**Tote-carrying mobile robot, two decks**

**Who needs it**
- Integrators who build assembly and buffer lines for electronics and appliance plants. They sell it with their own conveyors and fleet software.
- Today people push trolleys between lines whose conveyors stand at two heights.

**What it does**
- Carries two totes of 600 x 400, up to 300 high, one above the other, with 50 kg on each deck.
- Takes and gives totes, short side first, on either side, at 450 and 905 mm above the floor. Stations may stand 5 mm high or low.
- Hands over a tote in under 4 s.

**Where it works**
- Dry indoor halls, among people. ISO 3691-4 applies.
- Turns on the spot within a 1,100 mm circle.
- 1.4 m/s with both totes; stops from full speed within 1 m.
- Keeps its grip where the floor rises or dips 10 mm from one wheel to the next.
- Works an 8 h shift on 48 V, and recharges without hands.

**Loads**
- A full tote running against a closed deck end: 800 N.
- A hand or foot against outside fittings: 300 N.

**Handling and service**
- At most 240 kg empty. A dead robot can be pushed clear.
- One person changes the battery with hand tools.
- Some customers will fit their own load handling, so the upper part must come off as a unit.

**Volume and cost**
- 120 a year.
- Build cost €14,000; all tooling together €15,000.
- Processes and suppliers are open.

## Design

**What the brief fixes**

Two 50 kg loads on a robot of about 200 kg make 300 kg. Starting at 1 m/s² takes 300 N, plus about 59 N of rolling drag (2% of 2,943 N). Braking at 1.5 m/s² takes 450 N. The transfer heights put the upper load's middle more than 1 m up, so acceleration is limited by tipping as well as by torque.

**Choices that shape the robot**

| Question | Chosen | Rejected, and why |
|---|---|---|
| Steering | Two driven wheels at mid-length, four casters | Driven wheels 300 mm off the middle: the nose sweeps 478 + 300 = 778 mm, a 1,556 mm circle. Four omnidirectional wheels need twice the drives |
| Uneven floor | Rockers and a pivoting front beam | Six wheels fixed to the chassis: a 10 mm dip leaves a driven wheel hanging. Sprung drives need setting, and their grip changes with each dip |
| Two heights | Two fixed roller decks | One deck on a 455 mm lift holds only one tote |
| Moving totes | Rollers | A belt leaves no gap for a stop to rise through |
| Driving rollers | One motor roller a deck, round belts to the other eight | Eighteen motor rollers, against the cost aim |

**Keeping the driven wheels on the floor**

Each side has a 12 mm steel rocker, with the drive 140 mm ahead of its pivot and a caster 160 mm behind. The front casters share a beam that pivots lengthwise. The body rests on three pivots: two 140 mm behind the axle and one 310 mm ahead. The rear pair takes 310/450 = 69% of the body, and the drives take 160/300 = 53% of that, or 37%. With their own weight it is about 40%.

Rubber buffers end the swing at 3°. That allows 300 × sin 3° = 15.7 mm between drive and caster, and 13.6 mm across the front beam.

The 20 mm pins are C45 in bronze bushes. A rear pivot carries about 1,015 N; taken midway between seats whose middles are 75 mm apart, it gives 19 N m and 25 MPa. The seats are dowelled to the belly plate in holes reamed after welding, so that the wheels stand parallel.

**What each drive must give**

| Axis | Needs | Has |
|---|---|---|
| Each 200 mm wheel | 359 N × 0.1 m / 2 = 18 N m to start; 22.5 N m to brake | 1.27 × 20 × 0.9 = 23 N m rated, 68 peak |
| Each motor roller | 50 N to start a tote at 1 m/s² and about 25 N of drag, × 0.025 m = 1.9 N m | 2.5 N m rated, 4 peak |
| Each tote stop | About 5 N of weight, and friction | 50 N |

The 400 W servo motors drive through 20:1 planetary wheel gearboxes. Their hub bearings are rated at 3 kN against about 590 N a wheel. At 3,000 rpm the robot runs 150 × π × 0.2 m = 94 m/min, or 1.57 m/s.

**Decks and the stops between the rollers**

Nine 50 mm rollers at 90 mm pitch leave 40 mm gaps. A stop 25 mm wide rises through the last gap at each end; at 75 mm pitch the gap would be 25 mm, with no clearance. The blades stand 616 mm apart for the 600 mm tote.

A raised blade can be struck 132 mm above the deck pan. Shared by two rods, 800 N gives:
- 400 N × 50 mm / 165 mm³ = 121 MPa in each stainless rod, which yields at about 240 MPa
- 400 N × 84 mm / 953 mm³ = 35 MPa in each acetal sleeve, where a steel bridge holds it; acetal yields at about 65 MPa

A skewed tote can strike a blade's end and put 800 × 300 / 240 = 1,000 N on one rod: 303 MPa and 88 MPa. Rods and sleeves must become thicker.

Polyethylene guides leave 424 mm for the 400 mm tote. The upper side panel ends 12 mm below the rollers' top, so a tote that comes in low meets the end roller first.

**Seeing past a removable top**

The upper module stands on four supports, 63.5 mm above the base's top disc. A safety scanner at the nose looks out through this gap, 105° to each side. Two more scanners sit behind dark windows at opposite corners.

Eight M8 screws, reached between the lower rollers, and one connector free the module. One dowel finds a hole and the other a slot, so the supports need no exact spacing.

The open bays leave no room for a fore-and-aft brace, so each start twists the sill tubes. They have a 3 mm wall; the other tubes have 2 mm.

**Making 120 a year**

| Pieces | Material | Process |
|---|---|---|
| Chassis, rockers, module frame | S235 | Laser, bending, sawn tube, welding |
| Module skins, fascias, pans, liners | DC01 | Laser and bending |
| Base covers | ABS | Vacuum forming, routed |
| Supports | A356 | Sand casting, foot and head milled |
| Top disc; tray and wheel covers | 6061; 5052 | Laser; laser and bending |
| Wheel rims; treads | 6061; TPU | Turning; moulded on |
| Bearing seats | 6061 | Milling |
| Switch, stop and charging pockets | PA12 | Powder sintering |
| Light lens | Polycarbonate | Milling |

The tooling limit rules out injection moulds for covers this large. One forming tool serves both ends, since the rear cover is the front one turned round and trimmed differently; it asks for 3° of draft. The supports part on their middle plane, with 2° of draft and 4 mm of stock on foot and head. The pockets need no tool at all.

Rollers, casters, motors, gearboxes, scanners, battery, switch-edge bumpers and controllers are bought.

**Power, leads and stopping**

A 48 V, 30 Ah pack holds 1,440 Wh, which allows 180 W on average over 8 h. Two copper contacts at the nose meet the charger. A converter supplies 24 V to rollers, stops and logic.

A separate safety controller takes the stop buttons, bumpers and scanners, and cuts torque, decks and the supply that holds the brakes off. Motor leads loop from the chassis walls to the rockers. The module's loom rises through the middle of the disc.

**Assembly and service**

1. Weld and coat the chassis; fit bumpers, front beam and rockers.
2. Fit scanners, power units, the electronics tray and the battery drawer.
3. Fit the covers, then the disc with its supports.
4. Build each deck on the bench and lower it between the module's posts; add the skins.
5. Set the module on the supports.

For a new battery, four screws free the rear cover and two free the 17 kg pack, which slides out on its drawer.

**Check against the brief**

| Target | Verdict |
|---|---|
| Tote size | Met: 348 mm clear height in the lower bay, under the screw heads, for 300 |
| 50 kg a deck | Met by rating, and to be tested at a low station. Six idlers share it at about 82 N each, but at a low station the end roller may briefly carry all 490 N. Bearings for 350 N would fall 140 N short, so all sixteen idlers have bearings for 600 N, which may cost more |
| 450 and 905 mm, either side | Met: roller axes at 425 and 880 mm, plus 25 mm |
| Station 5 mm off | Panel still clears by 7 mm; riding over the roller is to be tested |
| Handover under 4 s | To be tested; 0.9 s for the stop and about 2.5 s for the tote give 3.4 s |
| 1,100 mm circle | Met: 983 mm over the module's corners |
| 1.4 m/s | Met: the motors allow 1.57 m/s and are held to 1.4 m/s |
| Stop within 1 m | To be tested; estimate 0.83 m |
| 10 mm floor | Met with one wheel 10 mm off: the beam still allows 210 × sin 3° = 11 mm with its casters turned inward. A floor that tilts front and rear opposite ways asks for 2.7° + 1.1° = 3.8° and puts the beam on its buffer: its heels must be cut back, and the grip is to be tested |
| 8 h, recharging | To be tested; the average draw, not yet worked out, must stay under 180 W |
| 240 kg empty | Met on the estimate of 200 kg; to be weighed |
| Pushing a dead robot | To be tested. A switch lifts the brakes, from an outside 24 V supply if need be |
| 800 N and 300 N | Missed at a blade's end until rods and sleeves are thicker; a square hit holds by calculation. Both loads to be tested |
| Battery change, removable top | Met: six screws for the pack; eight and a connector for the top |
| ISO 3691-4 | To be tested, after a risk assessment: stability, detection of people, performance levels |
| €14,000 and €15,000 | Not costed; quotes are needed, also for the supports' pattern and the tread mould. Served by two motor rollers, one cover tool, sheet work and sintered pockets |

These weak spots stay open:
- With only the upper deck full, the front casters would lift at about 3 m/s² (estimate), so starts are held to 1 m/s².
- The bumpers stand 20 mm proud of the covers, but stopping from the 0.15 m/s of docking and reversing takes 7.5 mm and, with 0.13 s of reaction, 19.5 mm more. Deeper bumpers or a lower speed are needed.
- A roller belt slips at about 40 N (estimate). Starting a tote puts about 75 × 3/7 = 32 N on each belt beside the motor roller, with little left for a jammed tote. The slip must be measured, and the belts tightened if it comes sooner.

**Sliding wheels**

Braking at 2 m/s² would need friction of at least 600 / 1,180 = 0.51 at the driven wheels, and more as weight moves forward; where they slide, the robot runs on into whoever stands ahead. The servo drive is therefore set to hold full speed to 1.4 m/s and braking to 1.5 m/s². That needs at least 450 / 1,180 = 0.38, again more as weight moves forward, and, with 0.13 s (estimate) or 0.18 m for reaction, stops in 1.4² / 3 + 0.18 = 0.83 m. On a dusty floor the wheels may still slide, so the stopping test must include one; past 1 m, full speed must come down.

design.py (build123d, millimetres) builds the pieces and their assembly, and ends with product, the parts list, where each made piece names the folder of its shop programs. Its other words: bodies: what moves as one, the first standing still; joins: how the copies of a body hold; joints: a tree, each at 0 in the pose drawn; stops: copies that meet at the end of a range; couples: gears, screws, belts and cables; rolls: how it runs on the floor; cables: drawn only; order: each copy with the way it comes from, and how far; show: about six seconds of the product at work; along: threaded on before the wire is fixed; carries: the load of its use; yearly: how many are made in a year; spec: the ratings, loads, sizes and flows of such a product; drives: what moves each axis; tools: tool points with their payload. Part 1 of 4:

FILE: design.py
"""Two-level roller robot: a differential-drive base that carries two powered roller decks for totes.

The front (light bar) is toward -x, the left side toward -y.
"""

import functools
import math

from build123d import *


# ---------------------------------------------------------------- sizes

CLEAR = {3: 3.4, 4: 4.5, 5: 5.5, 6: 6.6, 8: 9}  # clearance holes
PITCH = {3: 0.5, 4: 0.7, 5: 0.8, 6: 1, 8: 1.25}
CLINCH = {4: (5.4, 7.9, 2), 5: (6.4, 8.7, 2), 6: (8.7, 11, 4)}  # self-clinching nuts: hole, body, height
RIVET_NUTS = {4: (6, 8, 9, 5), 6: (9, 11, 14, 8)}  # countersunk, as set: hole, head, length, thread
WASHERS, WASHER_T, WIDE_HOLE = {6: (6.4, 17), 8: (8.4, 16)}, {6: 3, 8: 1.6}, {6: 9, 8: 11}  # over holes that take up what a weldment strays
PANEL_SLOT, TIE_HOLE = (8, 5), 5  # for an M4 screw into a weldment; for a cable tie
STANDOFF_D, STANDOFF_L = 4.2, 10
INSERTS = {4: (5, 6), 5: (6, 10)}  # heat-set inserts: hole, length
GROMMET_LIP, PORT_L = 1.5, 6
BUTTON_D, BUTTON_HOLE, KEY_W, KEY_TOP = 22, 22.5, 3, 12.5  # IEC 60947-5-1 panel devices
BARREL_L, TERMINALS = 16, (16, 12, 8)  # of their short-bodied kind: the contacts are in the barrel, and the nut passes over the terminals
LEAD_IN = 0.5
EDGE_BREAK, PLATE_BREAK = 0.3, 0.5  # on the cut edges that a hand meets, in sheet and in plate; the programs cut them

# Base covers: round ends, flat sides. The rear one is the front one turned round, less the charging slot
COVER_R, COVER_HALF, COVER_CORNER = 458, 358, 80
COVER_Z0, COVER_Z1, COVER_WALL, COVER_SHOULDER, COVER_DRAFT = 72, 248, 3.5, 25, 3
COVER_SEAM, COVER_MOUTH, COVER_NOOK = 3, 310, 4
ARCH_R, ARCH_Z = 119, 111
WINDOW_ANGLE, WINDOW_W, WINDOW_TOP = 34.5, 188, 181
SWITCH_X, SWITCH_W, SWITCH_TOP = -260, 75, 156
STOP_ANGLE, STOP_W, STOP_TOP = 46, 86, 194
CHARGE_W, CHARGE_Z0, CHARGE_Z1 = 56, 106, 178
START_Z, START_HOLE = 198, 32

# Chassis
BELLY_Z0, BELLY_T = 25, 6
BELLY_Z1 = BELLY_Z0 + BELLY_T
PLATE_T, PLATE_R = 3, 3
CHASSIS_TOP = COVER_Z1 - COVER_WALL
WALL_Y, WALL_X, WALL_FOOT_X, WALL_CHIN, WALL_FLANGE, WALL_HOLE_Y = 109, 412, 226, 184, 30, 93
WALL_WINDOWS = {"power": (-135, 100, 110, 70), "signal": (-135, 204, 110, 34), "motor": (0, 204, 60, 26)}  # for leads: x, z, length, height
MOTOR_HATCH, WINDOW_CORNER = (0, 107, 90, 90), 12  # a motor is drawn back through the hatch
WALL_TIES, TIE_PITCH = [(55, 178), (135, 160), (215, 204), (385, 204)], 12
OUTRIGGER_X, OUTRIGGER_W, OUTRIGGER_FLANGE, OUTRIGGER_HOLE = 203, 120, 32, 18
OUTRIGGER_WINDOW, OUTRIGGER_WINDOW_Z = (70, 140, 20), 138
BULKHEAD_X, BULKHEAD_TOP = 52, 232
NOTCH_X, NOTCH_Y, CASTER_HOLE_D, CAMERA_HOLE_D = 84, 240, 148, 96
RAIL_INSET, RAIL_END_X = 13, 122
RAIL_R = COVER_R - RAIL_INSET
RAIL_SCREW_Z, RAIL_LEAD_X, RAIL_LEAD_Z, RAIL_LEAD_HOLE = 64, 160, 43, 10
COVER_SCREWS = [(-x, s * WALL_HOLE_Y) for x in (352, 398) for s in (-1, 1)]

# Fittings in the covers
POCKET_WALL, POCKET_GAP, PANEL_T = 3, 1, 5
STAND_TOE, STAND_HEEL, STAND_RIB, STAND_SOLE, STAND_SCREWS = 439, 20, 4, 14, [(432, -11), (432, 11)]
PANE_ARC, PANE_T, PANE_Z0, PANE_Z1 = 25, 3, 56, 190
STRIP_ARC, STRIP_T, STRIP_Z0, STRIP_Z1, STRIP_SCREWS = 22, 5, 58, 76, (-9, 0, 9)
SWITCH_PANEL_Y, SWITCH_Z, SILL_X0, SILL_X1, SILL_Z0 = -328, 114, -300, -190, 36
SILL_SCREWS, SILL_SCREW_Z, SILL_RIB = (-250, -205), 58, 10
STOP_PANEL, STOP_Z, STOP_STAND_W = 430, 121, 42
CHARGE_PANEL, START_PANEL = 424, 446
CONTACT_W, CONTACT_L, CONTACT_T, CONTACT_Y, CONTACT_PITCH = 14, 60, 6, 13, 44
LUG_T, LUG_REACH, LUG_H, LUG_WINDOW = 1, 9.5, 8, (12, 28, 5)
CONTACT_Z = (CHARGE_Z0 + CHARGE_Z1) / 2
BUMPER_Z1, BUMPER_BASE, BUMPER_NOSE, BUMPER_NOSE_Z, BUMPER_NOSE_H = 55, 10, 33, 33, 16
CARRIER_BACK, CARRIER_LIP, BUMPER_FOOT_H, BUMPER_NECK_H = 5.5, 1.5, 22, 12  # the C-rail that holds a bumper's foot
CARRIER_ANGLES, CARRIER_X, CARRIER_SCREW_Z = (43, 15, -12, -38), (-240, -135), 41
RESCUE_ANGLE, RESCUE_Z, RESCUE_HOLE = -2, 63, 8.5  # the socket for an outside 24 V supply that lifts the brakes
GUARD_Y, GUARD_GAP, GUARD_Z0, GUARD_EYE = 351, 2, 20, 20
GUARD_FOOT_X, GUARD_FOOT_W, GUARD_FOOT_L, GUARD_SCREW_Y = 102, 30, 34, 329
STAY_W, STAY_TOP, STAY_GAP, TONGUE_W, TONGUE_L = 36, 226, 1, 20, 10

# Drive wheels
WHEEL_D, WHEEL_W, TRACK = 200, 50, 600
AXLE_Z = WHEEL_D / 2
RIM_D, RIM_BORE, RIM_WEB, RIM_FILLET, TREAD_EDGE = 184, 168, 10, 2, 3
# Planetary wheel gearbox: 96 h7 pilot, four 6.5 holes on a 114.5 circle
GEAR_RATIO, GEAR_PILOT, GEAR_PCD, GEAR_FLANGE_D, GEAR_FLATS, GEAR_FLANGE_T = 20, 96, 114.5, 136, 128, 13
HUB_D, HUB_FACE, HUB_SPIGOT, HUB_PCD, GEAR_THREAD = 94, 35, 50, 76, 12
# 60 frame servo: 50 pilot, four holes on a 70 circle, 14 shaft with a 5 key
MOTOR_W, MOTOR_L, MOTOR_FLANGE_T, MOTOR_PILOT, MOTOR_PCD, MOTOR_SHAFT = 60, 135, 7.5, 50, 70, 14
MOTOR_NM, MOTOR_PEAK_NM, MOTOR_RPM, GEAR_EFFICIENCY = 1.27, 3.8, 3000, 0.9
MOTOR_GLANDS, MOTOR_GLAND_Z, MOTOR_GLAND_TOP = (-11, 11), -118, 45

# Suspension
ARM_T, PIVOT_X, BEAM_X, ROCK = 12, 140, -310, 3
ARM_Y = (TRACK - RIM_WEB) / 2 - HUB_FACE  # the arm's inner face
ARM_BOSS_R, ARM_TIP_TOP, HEEL_X, HEEL_Y = 70, 19, 55, -64.2
PIVOT_HUB_D, PIVOT_HUB_L, PIVOT_HUB_BORE = 40, 50, 25
BUSH_L, BUSH_FLANGE_D, BUSH_FLANGE_T, BUSH_PRESS = 20, 32, 2.5, 0.05
PIN_BORE, PIN_PLAY, PIN_L, PIN_GROOVE_D, PIN_GROOVE_W = 20, 0.08, 96, 18, 8  # a bush closes by 0.04 as it is pressed in
SEAT_T, SEAT_W, SEAT_FOOT_W, SEAT_FOOT_H, SEAT_TOP, SEAT_SCREW_X, SEAT_FILLET, SEAT_DOWEL_DEEP = 20, 42, 84, 16, 22, 34, 6, 10
SEAT_Y0 = BELLY_Z1 - AXLE_Z
SEAT_Z = PIVOT_HUB_L / 2 + BUSH_FLANGE_T + 0.2 + SEAT_T / 2
BUFFER_L, BUFFER_W, BUFFER_T = 112, 30, 2  # thin, so that the belly plate backs it when a heel carries the robot
CASTER_H, CASTER_WHEEL_D, CASTER_TRAIL, CASTER_PLATE, CASTER_HOLES = 105, 75, 25, (92, 76, 4), (70, 54)
REAR_CASTER, FRONT_CASTER_Y, PAD_T = (300, 195), 130, 8
PAD_REACH = ARM_Y - REAR_CASTER[1]

# Battery and electrics of the base
BATTERY, BATTERY_X0, BATTERY_PLUG, BATTERY_PLUG_Y, BATTERY_PLUG_Z = (330, 160, 155), 63, (36, 32, 25), 50, 32
BATTERY_PIN, BATTERY_PIN_Z, BATTERY_FOOT, BATTERY_SCREW_Y = (8, 10), 16, (20, 110, 3), 35
HANDLE_ROOM, HANDLE_BAR, HANDLE_W, HANDLE_Z, GRIP, GRIP_Z = 35, 10, 110, 90, (110, 35, 20), 115
SOCKET, SOCKET_EARS, SOCKET_PLAY, SOCKET_FUNNEL = (48, 52, 18), 64, 1.5, 3
DRAWER_Z, DRAWER_T, DRAWER_SIDE, DRAWER_HALF, DRAWER_LIP, DRAWER_WINDOW = 80, 2, 46, 85, (24, 28), (250, 110, 20)
SLIDE_L, SLIDE_T, SLIDE_H, SLIDE_WEB, SLIDE_INNER_H, SLIDE_Z, SLIDE_SCREWS = 350, 12.7, 45, 5, 28, 24, (-150, 0, 150)
SLIDE_X = BATTERY_X0 + SLIDE_L / 2
SHELF_HALF, SHELF_HOLES, SHELF_WINDOW = DRAWER_HALF + SLIDE_T + DRAWER_T, (210, 80), (160, 140, 20)
SOCKET_Z = DRAWER_Z + DRAWER_T + BATTERY_PLUG_Z
WALL_INSIDE = WALL_Y - PLATE_T
TRAY_X0, TRAY_X1, TRAY_Z, TRAY_T, TRAY_HALF, TRAY_SIDE, TRAY_TIES = -390, 32, 150, 2, 70, 25, (-370, -290, -210, -130, -50, 10)
TRAY_BAR, TRAY_BAR_X, TRAY_SCREW_Y = 12, (-218, -53), 52
COMPUTER, COMPUTER_X, COMPUTER_HOLES, ANTENNA, ANTENNA_Y = (120, 128, 50), -140, (90, 100), (40, 12), -165
CAMERA, CAMERA_HOLES = (50, 50, 45), 36
DRIVER, DRIVER_X, DRIVER_HOLES = (140, 140, 28), -138, 124
CONTACTOR_AT, FUSE_AT, RESISTOR_AT, EAR_PITCH, EAR_T = (-145, 172), (-145, -172), (-95, 172), 56, 4
STUD_X, CONTACTOR_H, FUSE_H, RESISTOR_H = 11, 58, 34, 22
CONVERTER, CONVERTER_AT, SAFETY, SAFETY_AT, UNIT_EARS = (96, 64, 36), (-170, -268), (96, 45, 100), (-170, 268), 110
SCANNER_AT, SCANNER_TURN, SCANNER_Z, SCANNER_W, SCANNER_H, SCANNER_HOLES = (-329, -257), 38, 208, 50, 70, 34
BRACKET_SCREW_Z, BRACKET_SCREWS = 225, 34
# The nose scanner looks out between base and module, 285 over the floor; only the front supports bound its field, 105 degrees to each side
NOSE_X, NOSE_Z, NOSE_W, NOSE_BODY, NOSE_H, NOSE_HOLES, NOSE_GAP, NOSE_CORNER = -295, 218, 80, 50, 95, 60, 4, 6
NOSE_SCREW_Z, NOSE_SCREWS = 198, 50
BOARD_T, BOARD_EDGE, BOARD_HOLE = 1.6, 5, 3.2
BASE_BOARD, BASE_BOARD_X = (160, 120), -305
BASE_PLUGS = {"left brake": (70, -41), "supply": (70, -25), "module": (70, 0), "computer": (70, 24), "right brake": (70, 41),
              "drive": (50, -40), "battery": (50, -20), "release": (50, 4), "safety": (50, 34), "rescue": (-56, 51)}

# Top disc and supports
DISC_D, DISC_Z0, DISC_T, SPACER_D = 676, 250, 8, 18
DISC_Z1 = DISC_Z0 + DISC_T
DISC_WALL_X = 110
DISC_SCREWS = [(a * x, b * y) for x, y in ((DISC_WALL_X, WALL_HOLE_Y), (OUTRIGGER_X + OUTRIGGER_HOLE, WALL_Y + OUTRIGGER_W / 2)) for a in (-1, 1) for b in (-1, 1)]
LEG_ANGLE, LEG_FOOT, LEG_HEAD, LEG_NECK = 56.5, (174, 332), (222, 404), (372, 44)
LEG_FOOT_HALF, LEG_WAIST_HALF, LEG_HEAD_HALF, LEG_LIP, LEG_DRAFT = 34, 25, 60, 7, 2
LEG_FOOT_SCREWS, LEG_HEAD_SCREWS, LEG_DOWEL, LEG_THREAD = (225, 298), (258, 282), 330, 18  # the head's screws lie under a gap between two rollers
LEG_STOCK, LEG_DOWEL_DEEP, DOWEL_D, DOWEL_PILOT, DOWEL_HOLE, DOWEL_SLOT = 4, 12, 8, 7.8, 8.3, 13
LEG_ANGLES = (LEG_ANGLE, 180 - LEG_ANGLE, 180 + LEG_ANGLE, -LEG_ANGLE)
CONE_D, CONE_H, CONE_RIM, CONE_NECK, CONE_BORE, CONE_SPIGOT = 160, 24, 2, 44, 32, 38

MODULE_X, MODULE_Y, MODULE_Z0, MODULE_Z1 = 330, 390, 320, 955
SKIN_T, SKIN_R, SKIN_CORNER, FACET_Y, FACET_ANGLE, FACET_BLEND = 1.5, 1.5, 28, 276, 8, 200
CORNER_X = MODULE_X - (MODULE_Y - FACET_Y) * math.tan(math.radians(FACET_ANGLE))
BAY_X, BAY_Z0, BAY_Z1, UPPER_SILL, SILL_RETURN, FASCIA_SEAM, UPPER_FASCIA_T, UPPER_FASCIA_FLANGE = 242, 400, 799, 893, 16, 1, 2.5, 32
VENT_S, VENT_L, VENT_W, VENT_PITCH, VENT_COUNT, VENT_Z = 52, 64, 6, 14.5, 16, 752
BAR_L, BAR_W, BAR_Z, BAR_PROUD = 500, 16, 470, 4
LIP_HALF, LIP_W, LIP_SCREWS = 245, 26, [(-315, y) for y in (-200, 200)]
LENS, LENS_POCKET, LIGHT_BOARD = (520, 36, 12), (484, 12, 5), (500, 34)
LENS_SCREWS, LIGHT_PLUG = [(-235, 12), (-80, -12), (80, 12), (235, -12)], (-20, 0)
LENS_CORNER, LENS_THREAD, LAMP_T = 4, 7.5, 10
TAPE_L, TAPE_W, TAPE_T, TAPE_Y, BAR_END_PLAY = 510, 9, 1, 13, 1.2  # foam tape and end play let the lens grow on the steel
FASCIA_SCREWS = [(x, 11) for x in (-130, 130)]  # along, and in from the outer face

# Module frame
FLOOR_T, FLOOR_INSET, TUBE, TUBE_WALL, CROSS_H, CROSS_Y = 3, 4, 30, 2, 20, 165
TUBE_CORNER, TUBE_VENT = 3, 6
SILL_TUBE_WALL, SILL_TUBE_CORNER = 3, 4  # its side takes the posts' sway into the cross tubes
FLOOR_Z0 = MODULE_Z0 + SKIN_T
FLOOR_Z1 = FLOOR_Z0 + FLOOR_T
LEG_H = FLOOR_Z0 - DISC_Z1
DECK_RAIL_T, DECK_GAP, CAP_GAP = 2.5, 3, 4  # decks and skins stand that far off the welded frame
RAIL_X = BAY_X + DECK_RAIL_T
FRAME_X = RAIL_X + DECK_GAP
POST_Y, LONG_TUBE_L, LOOM_HOLE, KEY_HOLE = 322, 710, 20, 14
LOOM_BEAD = (TUBE - LOOM_HOLE) / 2 - SILL_TUBE_CORNER  # the grommet's inner bead lies on the flat inside the sill tube
CAP_Z0 = MODULE_Z1 - SKIN_T
POST_Z0, POST_Z1 = FLOOR_Z1 + TUBE, CAP_Z0 - CAP_GAP
LEDGE, LEDGE_L = 25, 107
LEDGE_X = FRAME_X + TUBE - LEDGE / 2
CAP_SCREWS, CAP_HOLE = [(-FRAME_X - 1.5 * TUBE, y) for y in (-260, 0, 260)], 14
CONNECTOR, CONNECTOR_AT, HAND_HOLE = (46, 22, 17), (-102, 45), (140, 50, 20)
PANEL_SCREW_Z, LINER_T = (530, 770), 1
GEAR_PLATE, GEAR_PLATE_Z, PLATE_TIES = (730, 280, 3), 650, (30, 110, 190, 265)
DECK_BOARD = (170, 110)
DECK_PLUGS = {"module": (-2, -46), "light bar": (-30, -46), "lower roller": (30, -46), "upper roller": (30, 46), "speaker": (0, 46), "lamp": (-30, 46),
              "stop 1": (76, -12), "stop 2": (-76, -12), "stop 3": (76, 12), "stop 4": (-76, 12),
              **{f"sensor {4 * deck + k + 1}": (x, y) for deck, y in enumerate((-48, 48)) for k, x in enumerate((67, 51, -51, -67))}}
CARD, CARDS_AT, CARD_HOLES = (90, 56, 22), [(190, -70), (190, 70)], 104
SPEAKER_W, SPEAKER_AT, SPEAKER_HOLES = 66, (320, 55), 52

# Roller decks
DECKS = (425, 880)  # height of the roller axes
ROLLER_D, ROLLER_PITCH, ROLLER_COUNT = 50, 90, 9
ROLLER_Y = [(k - ROLLER_COUNT // 2) * ROLLER_PITCH for k in range(ROLLER_COUNT)]
IDLER_Y = [y for y in ROLLER_Y if y]
ROLLER_END, ROLLER_WALL, ROLLER_HEAD, ROLLER_HUB = 239, 1.5, 30, 18
ROLLER_PLAY = 1  # endwise, between the rails
GROOVES, GROOVE_ROOT, GROOVE_W, BELT_D = (11, 22), 38, 6, 5  # under the front guide
HEX_SHAFT, HEX_HOLE, STUB_L, SPRUNG_L = 11, 11.5, 14, 8  # ends of the rollers' shafts
DECK_HALF, DECK_Z0, DECK_Z1, DECK_FLANGE, DECK_SCREW_X = 387, -77, 70, 32, 225
DECK_CABLE_Y, DECK_CABLE_Z, DECK_CABLE_HOLE = 262, -52, 16
DECK_FOOT, DECK_FOOT_Y, DECK_FOOT_HOLES, DECK_FOOT_HOLE_Z = (33, 50, 38), (135, 225), 24, 24  # the lower deck's feet pass the upper deck's ledges
DECK_FOOT_Z = POST_Z0 - DECKS[0]
PAN_SCREW_Y, FASCIA_SCREW_Y, PAN_LIP = (-340, -110, 110, 340), 369, 20
GUIDE_T, GUIDE_TIP, GUIDE_FLARE, GUIDE_L, GUIDE_Z0 = 30, 12, 50, 774, 28
GUIDE_SCREW_Y, GUIDE_SCREW_Z, GUIDE_SINK, GUIDE_SUNK = (-230, 0, 230), 52, 11.6, 0.2
# A tote that covers both inner beams is clear of both stops; the outer beams see one that hangs over the edge
SENSOR_Y, SENSOR_Z, SENSOR_D, SENSOR_EYE, SENSOR_IN, SENSOR_OUT = (-375, -293, 293, 375), 42, 12, 16, 14, 24
ROLLER_NM, ROLLER_PEAK_NM, ROLLER_SPEED = 2.5, 4, 300  # N m at 2.5 A and at 4 A, mm/s

# Tote stops, 616 apart for the 600 of a Euro container
STOP_Y, STOP_STROKE, BLADE_L, BLADE_T, BLADE_TOP, BLADE_SKIRT, BLADE_IN, BLADE_OUT = 322, 35, 360, 2, 97, 42, 14, 11
ROD_X, ROD_BORE, ROD_PLAY, ROD_L, ROD_THREAD = 120, 12, 0.1, 75, 10
SLEEVE_D, SLEEVE_L, SLEEVE_FLOOR = 22, 82, 18
ACTUATOR_W, ACTUATOR_L, ACTUATOR_HOLES = 28, 56, 44
BRIDGE_W, BRIDGE_Z0, BRIDGE_Z1, BRIDGE_SCREW_Y, BRIDGE_SCREW_Z = 76, 8, 48, 26, 22
STOP_KNOCK, HAND_KNOCK = 800, 300  # N: a full tote that runs in at the rollers' speed; a hand or foot

# Tote
TOTE, TOTE_AT, TOTE_WALL, TOTE_RIB, TOTE_FOOT = (400, 600, 300), (10, -7), 3, 15, 12
DECK_LOAD_KG = 50

# ---------------------------------------------------------------- helpers

X, Y, Z = Vector(1, 0, 0), Vector(0, 1, 0), Vector(0, 0, 1)
SIDES = (-1, 1)
ON_BASE, FROM_TOP = (Align.CENTER, Align.CENTER, Align.MIN), (Align.CENTER, Align.CENTER, Align.MAX)


def facing(point, way, across=None):
    """A place at point whose z points along way."""
    return Plane(origin=point, z_dir=way, x_dir=across).location


def polar(r, angle, z=0):
    return Vector(r * math.cos(math.radians(angle)), r * math.sin(math.radians(angle)), z)


def ring_of(pcd, count, first=0, z=0):
    return [polar(pcd / 2, first + k * 360 / count, z) for k in range(count)]


def corners(length, width, z=0):
    return [Vector(a * length / 2, b * width / 2, z) for a in SIDES for b in SIDES]


def block(x0, x1, y0, y1, z0, z1, mode=Mode.ADD):
    with Locations(((x0 + x1) / 2, (y0 + y1) / 2, (z0 + z1) / 2)):
        Box(abs(x1 - x0), abs(y1 - y0), abs(z1 - z0), mode=mode)


def pegs(points, d, height, way=Z):
    with Locations(*[facing(p, way) for p in points]):
        Cylinder(d / 2, height, align=ON_BASE)


def holes(points, d, depth, way=Z):
    """Holes into a face that looks along way."""
    with Locations(*[facing(p, way) for p in points]):
        Cylinder(d / 2, depth, align=FROM_TOP, mode=Mode.SUBTRACT)


def blind_holes(points, d, depth, way=Z):
    """Drilled holes that end in the drill's 118 degree point."""
    holes(points, d, depth, way)
    with Locations(*[facing(Vector(p) - way * depth, -way) for p in points]):
        Cone(d / 2, 0, d / 2 / math.tan(math.radians(59)), align=ON_BASE, mode=Mode.SUBTRACT)


def tapped_holes(points, d, depth, way=Z):
    """Blind threads, drilled three pitches deeper."""
    holes(points, d, depth, way)
    blind_holes(points, d - PITCH[d], depth + 3 * PITCH[d], way)


def ports(places):
    """Sockets, each given by its point, its way out and the diameter of its lead."""
    for point, way, d in places.values():
        pegs([point], d + 5, PORT_L, way)
        holes([Vector(point) + way * PORT_L], d + 1, PORT_L, way)


def outline(points, radius=0):
    with BuildSketch() as sketch:
        Polygon(*points, align=None)
        if radius:
            fillet(sketch.vertices(), radius)
    return sketch.sketch


def rounded(length, width, radius, at=((0, 0),)):
    with BuildSketch() as sketch:
        with Locations(*at):
            if 2 * radius < min(length, width):
                RectangleRounded(length, width, radius)
            elif length == width:
                Circle(length / 2)
            else:
                SlotOverall(max(length, width), min(length, width), rotation=90 * (width > length))
    return sketch.sketch


def bent(points, t, radii):
    """The section of a bent sheet: points run along its outer face, with the metal on their left."""
    points = [Vector(p) for p in points]
    lefts = [Z.cross((b - a).normalized()) for a, b in zip(points, points[1:])]
    inner = [p + (a + b) * (t / (1 + a.dot(b))) for p, a, b in zip(points, [lefts[0], *lefts], [*lefts, lefts[-1]])]
    with BuildSketch() as sketch:
        Polygon(*points, *reversed(inner), align=None)
        for outside, inside, r in zip(points[1:], inner[1:], radii):
            fillet(sketch.vertices().sort_by_distance(inside)[0], r)
            fillet(sketch.vertices().sort_by_distance(outside)[0], r + t)
    return sketch.sketch


def turned(profile):
    """Revolves (radius, z) points about z."""
    revolve(Plane.XZ * outline(profile), Axis.Z)


def hexagon(flats):
    with BuildSketch() as sketch:
        RegularPolygon(flats / 2, 6, major_radius=False)
    return sketch.sketch


def base_plan(inset):
    with BuildSketch() as plan:
        Circle(COVER_R - inset)
        Rectangle(3 * COVER_R, 2 * (COVER_HALF - inset), mode=Mode.INTERSECT)
        fillet([v for v in plan.vertices() if abs(v.Y) > 1], COVER_CORNER - inset)
    return plan.sketch


def base_band(outer, inner):
    with BuildSketch() as band:
        add(base_plan(outer))
        add(base_plan(inner), mode=Mode.SUBTRACT)
    return band.sketch


@functools.cache
def base_hull(inset, z0):
    """The covers' outer body, or the room that far inside it, from z0 up."""
    draft = math.radians(COVER_DRAFT)
    foot = base_plan(inset / math.cos(draft) - (COVER_Z0 - z0) * math.tan(draft))
    with BuildPart() as hull:
        extrude(Pos(0, 0, z0) * foot, amount=COVER_Z1 - inset - z0, taper=COVER_DRAFT)
        fillet(hull.edges().group_by(Axis.Z)[-1], COVER_SHOULDER - inset)
    return hull.part


def wall_plane(angle, r=0):
    """Upright, looking outward at that angle from the front (toward the left side); x runs to the right, y up."""
    out = polar(1, 180 + angle)
    return Plane(origin=out * r, z_dir=out, x_dir=Z.cross(out))


def module_plan(inset):
    shift = inset / math.cos(math.radians(FACET_ANGLE)) - inset * math.tan(math.radians(FACET_ANGLE))
    blend = (MODULE_X - inset, FACET_Y - inset * math.tan(math.radians(FACET_ANGLE / 2)))
    half = [(CORNER_X - shift, inset - MODULE_Y), (blend[0], -blend[1]), blend, (CORNER_X - shift, MODULE_Y - inset)]
    with BuildSketch() as plan:
        Polygon(*half, *[(-x, -y) for x, y in half], align=None)
        fillet([v for v in plan.vertices() if abs(v.Y) > FACET_Y + 1], SKIN_CORNER - inset)
        fillet([v for v in plan.vertices() if abs(v.Y) < FACET_Y + 1], FACET_BLEND - inset)
    return plan.sketch


def facet_plane(side):
    """On the front skin's outer face, in the middle of a field of vents."""
    along, out = polar(1, side * (90 - FACET_ANGLE)), polar(1, 180 - side * FACET_ANGLE)
    return Plane(origin=Vector(-MODULE_X, side * FACET_Y, VENT_Z) + along * VENT_S, z_dir=out, x_dir=Z.cross(out))


def on(place, point):
    """Where a point of a placed piece lies."""
    return (place * Pos(point)).position


def on_rail(angle, z, inset=0):
    """A place on the round of the bumper rail's outer face, or that far inside it, looking outward."""
    return facing(polar(RAIL_R - inset, 180 + angle, z), polar(1, 180 + angle))


def holes_at(places, d, depth):
    with Locations(*places):
        Cylinder(d / 2, depth, align=FROM_TOP, mode=Mode.SUBTRACT)


def board_holes(size):
    return corners(size[0] - 2 * BOARD_EDGE, size[1] - 2 * BOARD_EDGE)


BASE_BOARD_SCREWS = board_holes(BASE_BOARD)
DECK_BOARD_SCREWS = [*board_holes(DECK_BOARD), *(Vector(15, s * (DECK_BOARD[1] / 2 - BOARD_EDGE)) for s in SIDES)]
HALF_TURN = Rot(0, 0, 180)
ENDS = (Location(), HALF_TURN)
PIVOTS = [*(facing((PIVOT_X, s * (ARM_Y + ARM_T / 2), AXLE_Z), -Y, X) for s in SIDES), facing((BEAM_X, 0, AXLE_Z), X, Y)]
SEATS = [pivot * Pos(0, 0, s * SEAT_Z) for pivot in PIVOTS for s in SIDES]
SEAT_SCREWS = [on(seat, (s * SEAT_SCREW_X, SEAT_Y0, 0)) for seat in SEATS for s in SIDES]
SEAT_DOWELS = [on(seat, (0, SEAT_Y0, 0)) for seat in SEATS]
CASTERS = [*((REAR_CASTER[0], s * REAR_CASTER[1]) for s in SIDES), *((BEAM_X, s * FRONT_CASTER_Y) for s in SIDES)]
GUARD_SCREWS = [(a * GUARD_FOOT_X, b * GUARD_SCREW_Y) for b in SIDES for a in SIDES]
STOP_FRAME = Rot(0, 0, 180 - STOP_ANGLE)
FOOT_SCREWS = [on(stand, p) for stand in (*(end * STOP_FRAME for end in ENDS), HALF_TURN) for p in STAND_SCREWS]
DRIVER_SCREWS = [p + X * DRIVER_X for p in corners(DRIVER_HOLES, DRIVER_HOLES)]
EAR_SCREWS = [*((x, y + s * EAR_PITCH / 2) for x, y in (CONTACTOR_AT, FUSE_AT, RESISTOR_AT) for s in SIDES),
              *((x + s * UNIT_EARS / 2, y) for x, y in (SAFETY_AT, CONVERTER_AT) for s in SIDES)]
SHELF_SCREWS = [p + X * SLIDE_X for p in corners(*SHELF_HOLES)]
TRAY_SCREWS = [(x, s * TRAY_SCREW_Y) for x in TRAY_BAR_X for s in SIDES]
CARRIER_HOLES = [*(on_rail(angle, CARRIER_SCREW_Z) for angle in CARRIER_ANGLES), *(facing((x, COVER_HALF - RAIL_INSET, CARRIER_SCREW_Z), Y) for x in CARRIER_X)]
RAIL_LEAD, RESCUE = facing((-RAIL_LEAD_X, COVER_HALF - RAIL_INSET, RAIL_LEAD_Z), Y), on_rail(RESCUE_ANGLE, RESCUE_Z)
NOSE_NOTCH = rounded(NOSE_W + 2 * NOSE_GAP, NOSE_W + 2 * NOSE_GAP, NOSE_CORNER, [(NOSE_X, 0)])
WALL_COVER_SCREWS = [(s * x, WALL_Y - WALL_HOLE_Y) for x, y in COVER_SCREWS if y > 0 for s in SIDES]
UPPER_FASCIA_SCREWS = [(s * DECK_SCREW_X, MODULE_Y - FASCIA_SCREW_Y) for s in SIDES]
UNDER_STOPS = {4: corners(ACTUATOR_HOLES, 2 * STOP_Y), 6: corners(2 * ROD_X, 2 * STOP_Y)}  # screws of actuators and sleeves

# ---------------------------------------------------------------- chassis (one weldment)


def make_belly_plate():
    def top(points):
        return [(*tuple(p)[:2], BELLY_T) for p in points]

    with BuildPart() as plate:
        extrude(base_plan(RAIL_INSET), amount=BELLY_T)
        extrude(rounded(2 * NOTCH_X, 2 * WALL_Y, 10, [(0, s * (NOTCH_Y + WALL_Y)) for s in SIDES]), amount=BELLY_T, mode=Mode.SUBTRACT)
        holes(top(CASTERS), CASTER_HOLE_D, BELLY_T)
        holes(top([(0, 0)]), CAMERA_HOLE_D, BELLY_T)
        holes(top(SEAT_SCREWS), 6, BELLY_T)
        holes(top(SEAT_DOWELS), DOWEL_D, BELLY_T)  # reamed in one jig after welding, so that the two drive wheels stand parallel
        holes(top(FOOT_SCREWS), CLEAR[5], BELLY_T)
        holes(top([*GUARD_SCREWS, *EAR_SCREWS, *SHELF_SCREWS]), 5, BELLY_T)
        holes(top(DRIVER_SCREWS), 4, BELLY_T)
    return plate.part


def make_chassis_wall():
    """The left wall, its outer face on y = 0; turned round, it is the right one."""
    side = [(-WALL_FOOT_X, BELLY_Z1), (WALL_FOOT_X, BELLY_Z1), (WALL_FOOT_X, WALL_CHIN), (WALL_X, WALL_CHIN), (WALL_X, CHASSIS_TOP),
            (-WALL_X, CHASSIS_TOP), (-WALL_X, WALL_CHIN), (-WALL_FOOT_X, WALL_CHIN)]
    with BuildPart() as wall:
        extrude(Plane.YZ * bent([(WALL_FLANGE, CHASSIS_TOP), (0, CHASSIS_TOP), (0, BELLY_Z1)], PLATE_T, [PLATE_R]), amount=WALL_X, both=True)
        extrude(Plane.XZ * outline(side), amount=WALL_FLANGE, both=True, mode=Mode.INTERSECT)
        for x, z, length, height in (*WALL_WINDOWS.values(), MOTOR_HATCH):
            extrude(Plane.XZ * rounded(length, height, WINDOW_CORNER, {(x, z), (-x, z)}), amount=-PLATE_T, mode=Mode.SUBTRACT)
        block(-TONGUE_W / 2 - 1, TONGUE_W / 2 + 1, 0, PLATE_T, STAY_TOP - PLATE_T - 0.5, STAY_TOP + 0.5, Mode.SUBTRACT)  # for the wheel cover's stay
        holes([(a * x, 0, z + b * TIE_PITCH / 2) for x, z in WALL_TIES for a in SIDES for b in SIDES], TIE_HOLE, PLATE_T, -Y)
        holes([(s * NOSE_SCREWS / 2 - NOSE_X, 0, NOSE_SCREW_Z) for s in SIDES], CLEAR[5], PLATE_T, -Y)
        holes([(SCANNER_AT[0] + s * BRACKET_SCREWS / 2, 0, BRACKET_SCREW_Z) for s in SIDES], CLINCH[5][0], PLATE_T, -Y)
        holes([(s * DISC_WALL_X, WALL_Y - WALL_HOLE_Y, CHASSIS_TOP) for s in SIDES], CLINCH[6][0], PLATE_T)
        holes([(*p, CHASSIS_TOP) for p in WALL_COVER_SCREWS], CLINCH[4][0], PLATE_T)
    return wall.part


def make_outrigger():
    with BuildPart() as web:
        extrude(Plane.XZ * bent([(OUTRIGGER_FLANGE, CHASSIS_TOP), (0, CHASSIS_TOP), (0, BELLY_Z1)], PLATE_T, [PLATE_R]), amount=OUTRIGGER_W / 2, both=True)
        extrude(Plane.YZ * rounded(*OUTRIGGER_WINDOW, [(0, OUTRIGGER_WINDOW_Z)]), amount=PLATE_T, mode=Mode.SUBTRACT)
        holes([(OUTRIGGER_HOLE, 0, CHASSIS_TOP)], CLINCH[6][0], PLATE_T)
    return web.part


def make_bulkhead():
    """Carries the two sockets that the battery's plugs slide into."""
    plugs, room = [(s * BATTERY_PLUG_Y, SOCKET_Z - BELLY_Z1) for s in SIDES], 2 * (SOCKET_PLAY + SOCKET_FUNNEL) + 1
    with BuildPart() as plate:
        block(-WALL_INSIDE, WALL_INSIDE, 0, BULKHEAD_TOP - BELLY_Z1, 0, PLATE_T)
        extrude(rounded(BATTERY_PLUG[0] + room, BATTERY_PLUG[1] + room, 3, plugs), amount=PLATE_T, mode=Mode.SUBTRACT)
        holes([(x + s * SOCKET_EARS / 2, y, PLATE_T) for x, y in plugs for s in SIDES], CLINCH[5][0], PLATE_T)
        holes([(0, DRAWER_Z + DRAWER_T + BATTERY_PIN_Z - BELLY_Z1, PLATE_T)], BATTERY_PIN[0] + 6, PLATE_T)  # clears the pack's pin
    return plate.part


def make_tray_bar():
    """Spans from wall to wall; its top is on z = 0."""
    with BuildPart() as bar:
        block(-TRAY_BAR / 2, TRAY_BAR / 2, -WALL_INSIDE, WALL_INSIDE, -TRAY_BAR, 0)
        holes([(0, s * TRAY_SCREW_Y, 0) for s in SIDES], 5, TRAY_BAR)
    return bar.part


def make_bumper_rail():
    with BuildPart() as rail:
        extrude(Pos(0, 0, BELLY_Z1) * base_band(RAIL_INSET, RAIL_INSET + PLATE_T), amount=COVER_Z0 - BELLY_Z1)
        split(bisect_by=Plane.YZ.offset(-RAIL_END_X), keep=Keep.BOTTOM)
        for angle in (WINDOW_ANGLE + a for a in STRIP_SCREWS):
            holes([polar(RAIL_R, 180 + angle, RAIL_SCREW_Z)], CLEAR[4], 2 * PLATE_T, polar(1, 180 + angle))
        holes([(x, RAIL_INSET - COVER_HALF, SILL_SCREW_Z) for x in SILL_SCREWS], CLEAR[4], PLATE_T, -Y)
        holes_at(CARRIER_HOLES, CLEAR[4], 2 * PLATE_T)
        holes_at([RAIL_LEAD], RAIL_LEAD_HOLE, PLATE_T)
        holes_at([RESCUE], RESCUE_HOLE, 2 * PLATE_T)
    return rail.part


# ---------------------------------------------------------------- suspension


def make_rocker_arm():
    """About its pivot: the drive sits at -x, the caster at +x. The heels meet the buffer at the ends of its swing, and the tip stays under the rear scanner."""
    tip = REAR_CASTER[0] - PIVOT_X + 15
    body = [(-PIVOT_X, -48), (-72, -48), (-HEEL_X, HEEL_Y), (HEEL_X, HEEL_Y), (95, -5), (tip, -5), (tip, ARM_TIP_TOP), (60, 36), (-40, 36), (-110, 60), (-PIVOT_X, 60)]
    with BuildPart() as arm:
        extrude(outline(body), amount=ARM_T / 2, both=True)
        pegs([(-PIVOT_X, 0, -ARM_T / 2)], 2 * ARM_BOSS_R, ARM_T)
        holes([(-PIVOT_X, 0, ARM_T / 2)], GEAR_PILOT, ARM_T)
        chamfer([e for e in arm.edges().filter_by(GeomType.CIRCLE) if abs(e.radius - GEAR_PILOT / 2) < 0.01], LEAD_IN)
        holes([p - X * PIVOT_X for p in ring_of(GEAR_PCD, 4, z=ARM_T / 2)], 6, ARM_T)
        holes([(0, 0, ARM_T / 2)], PIVOT_HUB_D + 0.4, ARM_T)
    return arm.part


def make_caster_beam():
    seat, tip = CASTER_H + PAD_T - AXLE_Z, FRONT_CASTER_Y + 25
    half = [(HEEL_X, HEEL_Y), (HEEL_X, seat), (tip, seat), (tip, seat + 14), (HEEL_X, 38)]
    with BuildPart() as beam:
        extrude(outline([*half, *[(-x, y) for x, y in reversed(half)]]), amount=ARM_T / 2, both=True)
        holes([(0, 0, ARM_T / 2)], PIVOT_HUB_D + 0.4, ARM_T)
    return beam.part


def make_caster_pad():
    half = CASTER_PLATE[1] / 2
    with BuildPart() as pad:
        extrude(rounded(CASTER_PLATE[0], half + PAD_REACH, 6, [(0, (PAD_REACH - half) / 2)]), amount=PAD_T)
        holes(corners(*CASTER_HOLES, PAD_T), 8, PAD_T)
    return pad.part


def make_pivot_hub():
    r, bore, z, c = PIVOT_HUB_D / 2, PIVOT_HUB_BORE / 2, PIVOT_HUB_L / 2, LEAD_IN
    with BuildPart() as hub:
        turned([(bore + c, -z), (r - c, -z), (r, c - z), (r, z - c), (r - c, z), (bore + c, z), (bore, z - c), (bore, c - z)])
    return hub.part


def make_pivot_bush():
    r, bore, flange, c = (PIVOT_HUB_BORE + BUSH_PRESS) / 2, PIN_BORE / 2, BUSH_FLANGE_D / 2, LEAD_IN
    with BuildPart() as bush:
        turned([(bore + c, -BUSH_L), (r - c, -BUSH_L), (r, c - BUSH_L), (r, 0), (flange, 0), (flange, BUSH_FLANGE_T),
                (bore + c, BUSH_FLANGE_T), (bore, BUSH_FLANGE_T - c), (bore, c - BUSH_L)])
    return bush.part


def make_pivot_pin():
    """Set screws in the seats bear in its two grooves."""
    r, root, z, w = (PIN_BORE - PIN_PLAY) / 2, PIN_GROOVE_D / 2, PIN_L / 2, PIN_GROOVE_W / 2
    half = [(r, SEAT_Z - w), (root, SEAT_Z - w), (root, SEAT_Z + w), (r, SEAT_Z + w), (r, z - 1), (r - 1, z), (0, z)]
    with BuildPart() as pin:
        turned([*[(a, -b) for a, b in reversed(half)], *half])
    return pin.part


def seat_outline():
    foot, post, step = SEAT_FOOT_W / 2, SEAT_W / 2, SEAT_Y0 + SEAT_FOOT_H
    half = [(foot, SEAT_Y0), (foot, step), (post, step), (post, SEAT_TOP)]
    with BuildSketch() as sketch:
        Polygon(*half, *[(-x, y) for x, y in reversed(half)], align=None)
        fillet([v for v in sketch.vertices() if abs(v.X) < foot - 1], SEAT_FILLET)
    return sketch.sketch


def make_bearing_seat():
    with BuildPart() as seat:
        extrude(seat_outline(), amount=SEAT_T / 2, both=True)
        holes([(0, 0, SEAT_T / 2)], PIN_BORE, SEAT_T)
        chamfer([e for e in seat.edges().filter_by(GeomType.CIRCLE) if abs(e.radius - PIN_BORE / 2) < 0.01], LEAD_IN)
        holes([(s * SEAT_SCREW_X, SEAT_Y0, 0) for s in SIDES], CLEAR[6], SEAT_FOOT_H, -Y)
        holes([(0, SEAT_Y0, 0)], DOWEL_D, SEAT_DOWEL_DEEP, -Y)
        blind_holes([(0, SEAT_Y0, 0)], DOWEL_PILOT, SEAT_DOWEL_DEEP + 0.5, -Y)
        holes([(0, SEAT_TOP, 0)], 6, SEAT_TOP, Y)
    return seat.part


def make_buffer():
    with BuildPart() as pad:
        extrude(rounded(BUFFER_L, BUFFER_W, 4), amount=BUFFER_T)
    return pad.part


def make_caster_plate():
    length, width, t = CASTER_PLATE
    with BuildPart() as plate:
        extrude(rounded(length, width, 8), amount=-t)
        pegs([(0, 0, -t)], 56, 8, -Z)
        pegs([(0, 0, -t)], 16, 18, -Z)
        holes(corners(*CASTER_HOLES), CLEAR[8], t)
    return plate.part


CASTER_AXLE = Vector(CASTER_TRAIL, 0, CASTER_WHEEL_D / 2 - CASTER_H)


def make_caster_fork():
    crown, (x, _, z) = -CASTER_PLATE[2] - 8, CASTER_AXLE
    with BuildPart() as fork:
        pegs([(0, 0, crown)], 54, 13, -Z)
        extrude(Plane.XZ * outline([(-22, crown - 10), (x - 13, z - 13), (x + 15, z - 13), (x + 15, z + 10), (24, crown - 10)], 4), amount=5, both=True)
        holes([(0, 0, crown)], 16.1, 10.1)
        holes([(x, 5, z)], 12.1, 10, Y)
    return fork.part


def make_caster_wheels():
    with BuildPart() as wheels:
        for s in SIDES:
            pegs([(0, s * 5.2, 0)], CASTER_WHEEL_D, 22, Y * s)
        fillet(wheels.edges().filter_by(GeomType.CIRCLE), 3)
        for s in SIDES:
            holes([(0, s * 27.2, 0)], 52, 4, Y * s)
        pegs([(0, -27, 0)], 12, 54, Y)
    return wheels.part


# ---------------------------------------------------------------- wheel drives (z points outward from the arm's inner face)


def make_wheel_rim():
    r, bore, pilot, w, web, c = RIM_D / 2, RIM_BORE / 2, HUB_SPIGOT / 2, WHEEL_W / 2, RIM_WEB / 2, LEAD_IN
    half = [(r, w), (bore, w), (bore, web), (pilot + c, web), (pilot, web - c)]
    with BuildPart() as rim:
        turned([*half, *[(a, -b) for a, b in reversed(half)]])
        fillet([e for e in rim.edges().filter_by(GeomType.CIRCLE) if abs(e.radius - bore) < 0.01 and abs(e.arc_center.Z) < w - 1], RIM_FILLET)
        holes(ring_of(HUB_PCD, 6, z=web), CLEAR[5], RIM_WEB)
    return rim.part


def make_wheel_tread():
    with BuildPart() as tread:
        Cylinder(WHEEL_D / 2, WHEEL_W)
        fillet(tread.edges().filter_by(GeomType.CIRCLE), TREAD_EDGE)
        Cylinder(RIM_D / 2, WHEEL_W, mode=Mode.SUBTRACT)
    return tread.part


GEAR_MOTOR_HOLES, GEAR_HUB_HOLES = ring_of(MOTOR_PCD, 4, 45, -GEAR_FLANGE_T), ring_of(HUB_PCD, 6, z=HUB_FACE)


def make_gearbox_housing():
    with BuildPart() as housing:
        pegs([(0, 0, 0)], GEAR_FLANGE_D, GEAR_FLANGE_T, -Z)
        Box(GEAR_FLATS, GEAR_FLANGE_D, 2 * GEAR_FLANGE_T, mode=Mode.INTERSECT)
        pegs([(0, 0, 0)], GEAR_PILOT - 0.02, ARM_T)
        chamfer(housing.edges().group_by(Axis.Z)[-1], LEAD_IN)
        pegs([(0, 0, ARM_T)], 60, 17)
        holes(ring_of(GEAR_PCD, 4), 6.5, GEAR_FLANGE_T)
        holes([(0, 0, -GEAR_FLANGE_T)], MOTOR_PILOT, 4, -Z)
        holes([(0, 0, -GEAR_FLANGE_T)], 24.1, 50, -Z)
        holes(GEAR_MOTOR_HOLES, 5, GEAR_THREAD, -Z)
    return housing.part


def make_gearbox_hub():
    with BuildPart() as hub:
        pegs([(0, 0, HUB_FACE)], HUB_D, HUB_FACE - ARM_T - 1, -Z)
        pegs([(0, 0, HUB_FACE)], HUB_SPIGOT - 0.02, 24)
        chamfer(hub.edges().group_by(Axis.Z)[-1], 1)
        holes([(0, 0, ARM_T)], 60.1, 17.1, -Z)
        holes(GEAR_HUB_HOLES, 5, GEAR_THREAD)
    return hub.part


def make_gearbox_sun():
    with BuildPart() as sun:
        pegs([(0, 0, -8)], 24, 37)
        holes([(0, 0, -8)], MOTOR_SHAFT, 25, -Z)
        block(-2.5, 2.5, 0, 9.3, -8, 17, Mode.SUBTRACT)
    return sun.part


def make_motor_stator():
    """The front face is on z = 0; brake and encoder sit in the tail."""
    with BuildPart() as motor:
        extrude(rounded(MOTOR_W, MOTOR_W, 4), amount=-MOTOR_L)
        extrude(Pos(0, 0, -MOTOR_FLANGE_T) * rounded(20, 20, 5, ring_of(MOTOR_PCD + 10, 4, 45)), amount=-MOTOR_L, mode=Mode.SUBTRACT)
        for z in (-74, -106):
            extrude(Pos(0, 0, z) * (rounded(MOTOR_W + 2, MOTOR_W + 2, 1) - rounded(MOTOR_W - 2, MOTOR_W - 2, 1)), amount=-1, mode=Mode.SUBTRACT)
        pegs([(0, 0, 0)], MOTOR_PILOT - 0.02, 3)
        pegs([(x, MOTOR_W / 2, MOTOR_GLAND_Z) for x in MOTOR_GLANDS], 14, MOTOR_GLAND_TOP - MOTOR_W / 2, Y)
        holes(ring_of(MOTOR_PCD, 4, 45), CLEAR[5], MOTOR_FLANGE_T)
        holes([(0, 0, 3)], MOTOR_SHAFT + 0.1, 123.1)
        holes([(0, 0, -13.9)], 31, 54.2)
    return motor.part


def make_motor_rotor():
    with BuildPart() as rotor:
        pegs([(0, 0, -120)], MOTOR_SHAFT, 150)
        pegs([(0, 0, -68)], 30, 54)
        block(-2.5, 2.5, 0, 9, 8, 28)
    return rotor.part


def make_wheel_cover():
    """Its outer face is on y = 0. Two feet stand on the belly plate; a stay over the wheel passes knocks to the chassis wall."""
    r, knee = ARCH_R - GUARD_GAP, BELLY_Z1 + PLATE_T + PLATE_R
    foot = bent([(0, knee + 1), (0, BELLY_Z1), (GUARD_FOOT_L, BELLY_Z1)], PLATE_T, [PLATE_R])
    shoulder, brow = GUARD_Y - WALL_Y - STAY_GAP, STAY_TOP - PLATE_T - PLATE_R
    stay = bent([(shoulder + TONGUE_L, STAY_TOP), (0, STAY_TOP), (0, brow - 1)], PLATE_T, [PLATE_R])
    apron = GUARD_FOOT_X - GUARD_FOOT_W / 2
    with BuildPart() as cover:
        with BuildSketch(Plane.XZ):
            with Locations((0, ARCH_Z)):
                Circle(r)
                Rectangle(2 * r, 2 * r, align=(Align.CENTER, Align.MAX), mode=Mode.SUBTRACT)
                Rectangle(2 * r, ARCH_Z - knee, align=(Align.CENTER, Align.MAX))
                Rectangle(2 * (apron - 4), ARCH_Z - GUARD_Z0, align=(Align.CENTER, Align.MAX))
                Circle(GUARD_EYE / 2, mode=Mode.SUBTRACT)
            with Locations(*[(s * x, z) for x, z in ((apron - 2, knee), (STAY_W / 2 + 2, brow)) for s in SIDES]):
                SlotOverall(12, 4, rotation=90, mode=Mode.SUBTRACT)
            with Locations((0, brow)):
                Rectangle(STAY_W + 8, r, align=(Align.CENTER, Align.MIN), mode=Mode.SUBTRACT)
        extrude(amount=-PLATE_T)
        extrude(Plane.YZ * stay, amount=STAY_W / 2, both=True)
        for s in SIDES:
            block(s * TONGUE_W / 2, s * STAY_W, shoulder, shoulder + TONGUE_L, brow, STAY_TOP, Mode.SUBTRACT)
            extrude(Plane.YZ.offset(s * GUARD_FOOT_X) * foot, amount=GUARD_FOOT_W / 2, both=True)
        holes([(s * GUARD_FOOT_X, GUARD_Y - GUARD_SCREW_Y, BELLY_Z1 + PLATE_T) for s in SIDES], CLEAR[5], PLATE_T)
    return cover.part


# ---------------------------------------------------------------- battery and electrics of the base


SLIDE_HOLES = [Vector(x, 0) for x in SLIDE_SCREWS]
BATTERY_SCREWS = [(BATTERY[0] + BATTERY_FOOT[0] / 2, s * BATTERY_SCREW_Y) for s in SIDES]  # from the pack's front face


def channel(half, height, t):
    """The section of a sheet that is bent up at both sides."""
    return bent([(-half, height), (-half, 0), (half, 0), (half, height)], t, [t] * 2)


def make_battery_shelf():
    """A cradle on the belly plate, which holds the drawer's two slides above the bumper rail."""
    slides = DRAWER_Z + SLIDE_Z - BELLY_Z1
    with BuildPart() as shelf:
        extrude(Plane.YZ * channel(SHELF_HALF, slides + SLIDE_H / 2, DRAWER_T), amount=SLIDE_L / 2, both=True)
        extrude(rounded(*SHELF_WINDOW), amount=DRAWER_T, mode=Mode.SUBTRACT)
        holes(corners(*SHELF_HOLES), CLEAR[5], DRAWER_T, -Z)
        for s in SIDES:
            holes([(x, s * SHELF_HALF, slides) for x in SLIDE_SCREWS], CLEAR[4], DRAWER_T, Y * s)
    return shelf.part


def make_slide_track():
    """The fixed member of a ball slide, its back on z = 0."""
    with BuildPart() as track:
        extrude(rounded(SLIDE_L, SLIDE_H, 2), amount=2 * SLIDE_WEB)
        block(-SLIDE_L, SLIDE_L, -SLIDE_INNER_H / 2 - 0.1, SLIDE_INNER_H / 2 + 0.1, SLIDE_WEB, SLIDE_T, Mode.SUBTRACT)
        holes(SLIDE_HOLES, 4, SLIDE_WEB, -Z)
    return track.part


def make_slide_runner():
    with BuildPart() as runner:
        block(-SLIDE_L / 2, SLIDE_L / 2, -SLIDE_INNER_H / 2, SLIDE_INNER_H / 2, SLIDE_WEB, SLIDE_T)
        holes([p + Z * SLIDE_T for p in SLIDE_HOLES], 4, SLIDE_T)
    return runner.part

def make_battery_drawer():
    """The pack's front face stands on x = 0. Its pin goes into the lip, and its foot is screwed down at the far end."""
    (lip_w, lip_h), t = DRAWER_LIP, DRAWER_T
    with BuildPart() as drawer:
        extrude(Plane.YZ * channel(DRAWER_HALF, DRAWER_SIDE, t), amount=SLIDE_L)
        extrude(Plane.XZ * bent([(-2 * t, lip_h), (-2 * t, 0), (1, 0)], t, [t]), amount=lip_w / 2, both=True)
        extrude(rounded(*DRAWER_WINDOW, [(SLIDE_L / 2, 0)]), amount=t, mode=Mode.SUBTRACT)
        holes([(-2 * t, 0, t + BATTERY_PIN_Z)], BATTERY_PIN[0] + 0.5, t, -X)
        holes(BATTERY_SCREWS, CLINCH[5][0], t, -Z)
        for s in SIDES:
            holes([(SLIDE_L / 2 + x, s * DRAWER_HALF, SLIDE_Z) for x in SLIDE_SCREWS], CLEAR[4], t, Y * s)
    return drawer.part


def make_battery():
    """Its front face is on x = 0. It has a handle to draw it out by, and a grip in each side to lift it."""
    (length, width, height), (foot_l, foot_w, foot_t), (pin, pin_l) = BATTERY, BATTERY_FOOT, BATTERY_PIN
    with BuildPart() as pack:
        extrude(Plane.YZ * rounded(width, height, 5, [(0, height / 2)]), amount=length)
        extrude(Plane.YZ * rounded(*BATTERY_PLUG[:2], 3, [(s * BATTERY_PLUG_Y, BATTERY_PLUG_Z) for s in SIDES]), amount=-BATTERY_PLUG[2])
        chamfer(pack.edges().group_by(Axis.X)[0], 2)
        pegs([(0, 0, BATTERY_PIN_Z)], pin, pin_l, -X)
        chamfer(pack.edges().filter_by(GeomType.CIRCLE).sort_by_distance((-pin_l, 0, BATTERY_PIN_Z))[0], 3)
        block(length, length + foot_l, -foot_w / 2, foot_w / 2, 0, foot_t)
        holes(BATTERY_SCREWS, CLEAR[5], foot_t, -Z)
        block(length, length + HANDLE_ROOM + HANDLE_BAR, -HANDLE_W / 2, HANDLE_W / 2, HANDLE_Z, HANDLE_Z + 2 * HANDLE_BAR)
        block(length, length + HANDLE_ROOM, HANDLE_BAR - HANDLE_W / 2, HANDLE_W / 2 - HANDLE_BAR, HANDLE_Z, height, Mode.SUBTRACT)
        for s in SIDES:
            extrude(Plane.XZ.offset(s * width / 2) * rounded(*GRIP[:2], 10, [(length / 2, GRIP_Z)]), amount=-s * GRIP[2], mode=Mode.SUBTRACT)
    return pack.part


COMPUTER_SCREWS = corners(*COMPUTER_HOLES)
CAMERA_SCREWS = [Vector(0, s * CAMERA_HOLES / 2) for s in SIDES]


def make_electronics_tray():
    """Lies on the two tray bars, and lifts out between the walls' flanges with all that it carries."""
    with BuildPart() as tray:
        extrude(Plane.YZ.offset(TRAY_X0) * channel(TRAY_HALF, TRAY_SIDE, TRAY_T), amount=TRAY_X1 - TRAY_X0)
        holes([*(p + X * COMPUTER_X for p in COMPUTER_SCREWS), *CAMERA_SCREWS], CLEAR[4], TRAY_T, -Z)
        holes(TRAY_SCREWS, CLEAR[5], TRAY_T, -Z)
        holes([p + X * BASE_BOARD_X for p in BASE_BOARD_SCREWS], STANDOFF_D, TRAY_T, -Z)
        for s in SIDES:
            holes([(x, s * TRAY_HALF, TRAY_SIDE - 1.5 * TIE_HOLE) for x in TRAY_TIES], TIE_HOLE, TRAY_T, Y * s)
    return tray.part


def bare_board(size, screws):
    with BuildPart() as board:
        extrude(rounded(*size, 2), amount=BOARD_T)
        holes(screws, BOARD_HOLE, BOARD_T, -Z)
    return board.part


def make_base_board():
    return bare_board(BASE_BOARD, BASE_BOARD_SCREWS)


COMPUTER_PORTS = {"board": ((-COMPUTER[0] / 2, 24, 38), -X, 5), "camera": ((45, COMPUTER[1] / 2, 32), Y, 5), "antenna": ((0, -COMPUTER[1] / 2, 42), -Y, 3)}
CONVERTER_PORTS = {"plus": ((3, 18, CONVERTER[2]), Z, 4), "minus": ((36, 18, CONVERTER[2]), Z, 4), "out": ((18, -12, CONVERTER[2]), Z, 6)}
CAMERA_PORTS = {"data": ((-CAMERA[0] / 2, 10, -24), -X, 5)}
DRIVER_PORTS = {"plus": ((4, 35, DRIVER[2]), Z, 7), "minus": ((38, -40, DRIVER[2]), Z, 7), "bus": ((-58, -36, DRIVER[2]), Z, 5), "safety": ((-14, 14, DRIVER[2]), Z, 5),
                **{(kind, s): ((DRIVER[0] / 2, s * y, z), X, d) for kind, y, z, d in (("motor", 46, 19, 8), ("encoder", 32, 13, 6)) for s in SIDES}}
SAFETY_PORTS = {name: ((16 * k - 40, y, SAFETY[2]), Z, d)
                for y, row in ((-12, (("contactor", 4), ("board", 7), ("nose", 6), ("drive", 5), ("front scanner", 5), ("rear stop", 5))),
                               (12, (("start", 4), ("front stop", 5), ("front bumper", 4), ("rear bumper", 4), ("rear scanner", 5))))
                for k, (name, d) in enumerate(row)}
CONTACTOR_PORTS = {"coil": ((-19, 0, 24), -X, 4)}
SCANNER_PORTS = {"data": ((SCANNER_W / 2, 0, -16), X, 5)}
NOSE_PORTS = {"data": ((NOSE_W / 2, 26, 12), X, 6)}


def make_computer():
    length, width, height = COMPUTER
    with BuildPart() as computer:
        extrude(rounded(length, width, 4), amount=height)
        with Locations((0, 0, height)), GridLocations(1, 10, 1, int(width // 10) - 2):
            Box(length, 5, 6, align=FROM_TOP, mode=Mode.SUBTRACT)
        holes(COMPUTER_SCREWS, 4, 8, -Z)
        ports(COMPUTER_PORTS)
    return computer.part


def make_antenna():
    d, height = ANTENNA
    with BuildPart() as antenna:
        pegs([(0, 0, 0)], d, height)
        fillet(antenna.edges().group_by(Axis.Z)[-1], 3)
    return antenna.part


def eared_case(size, pitch, screw, sockets):
    """A unit that is screwed down by an ear at each end."""
    length, width, height = size
    with BuildPart() as case:
        extrude(rounded(pitch + 14, width, 4), amount=EAR_T)
        extrude(rounded(length, width, 3), amount=height)
        holes([(s * pitch / 2, 0, EAR_T) for s in SIDES], CLEAR[screw], EAR_T)
        ports(sockets)
    return case.part


def make_converter():
    return eared_case(CONVERTER, UNIT_EARS, 5, CONVERTER_PORTS)


def make_safety_controller():
    return eared_case(SAFETY, UNIT_EARS, 5, SAFETY_PORTS)


def make_camera():
    length, width, height = CAMERA
    with BuildPart() as camera:
        extrude(rounded(length, width, 6), amount=-height)
        pegs([(0, 0, -height)], 46, 8, -Z)  # ring light
        pegs([(0, 0, -height)], 22, 18, -Z)
        holes(CAMERA_SCREWS, 4, 8)
        ports(CAMERA_PORTS)
    return camera.part


def make_servo_drive():
    length, width, height = DRIVER
    with BuildPart() as drive:
        extrude(rounded(length, width, 4), amount=EAR_T)
        extrude(rounded(length, width - 32, 3), amount=height)
        holes(corners(DRIVER_HOLES, DRIVER_HOLES, EAR_T), CLEAR[4], EAR_T)
        ports(DRIVER_PORTS)
    return drive.part


EARS = [(0, s * EAR_PITCH / 2, EAR_T) for s in SIDES]


def make_contactor():
    with BuildPart() as contactor:
        extrude(rounded(22, EAR_PITCH + 16, 8), amount=EAR_T)
        pegs([(0, 0, 0)], 40, CONTACTOR_H - 10)
        pegs([(s * STUD_X, 0, 0) for s in SIDES], 8, CONTACTOR_H)
        ports(CONTACTOR_PORTS)
        holes(EARS, CLEAR[5], EAR_T)
    return contactor.part
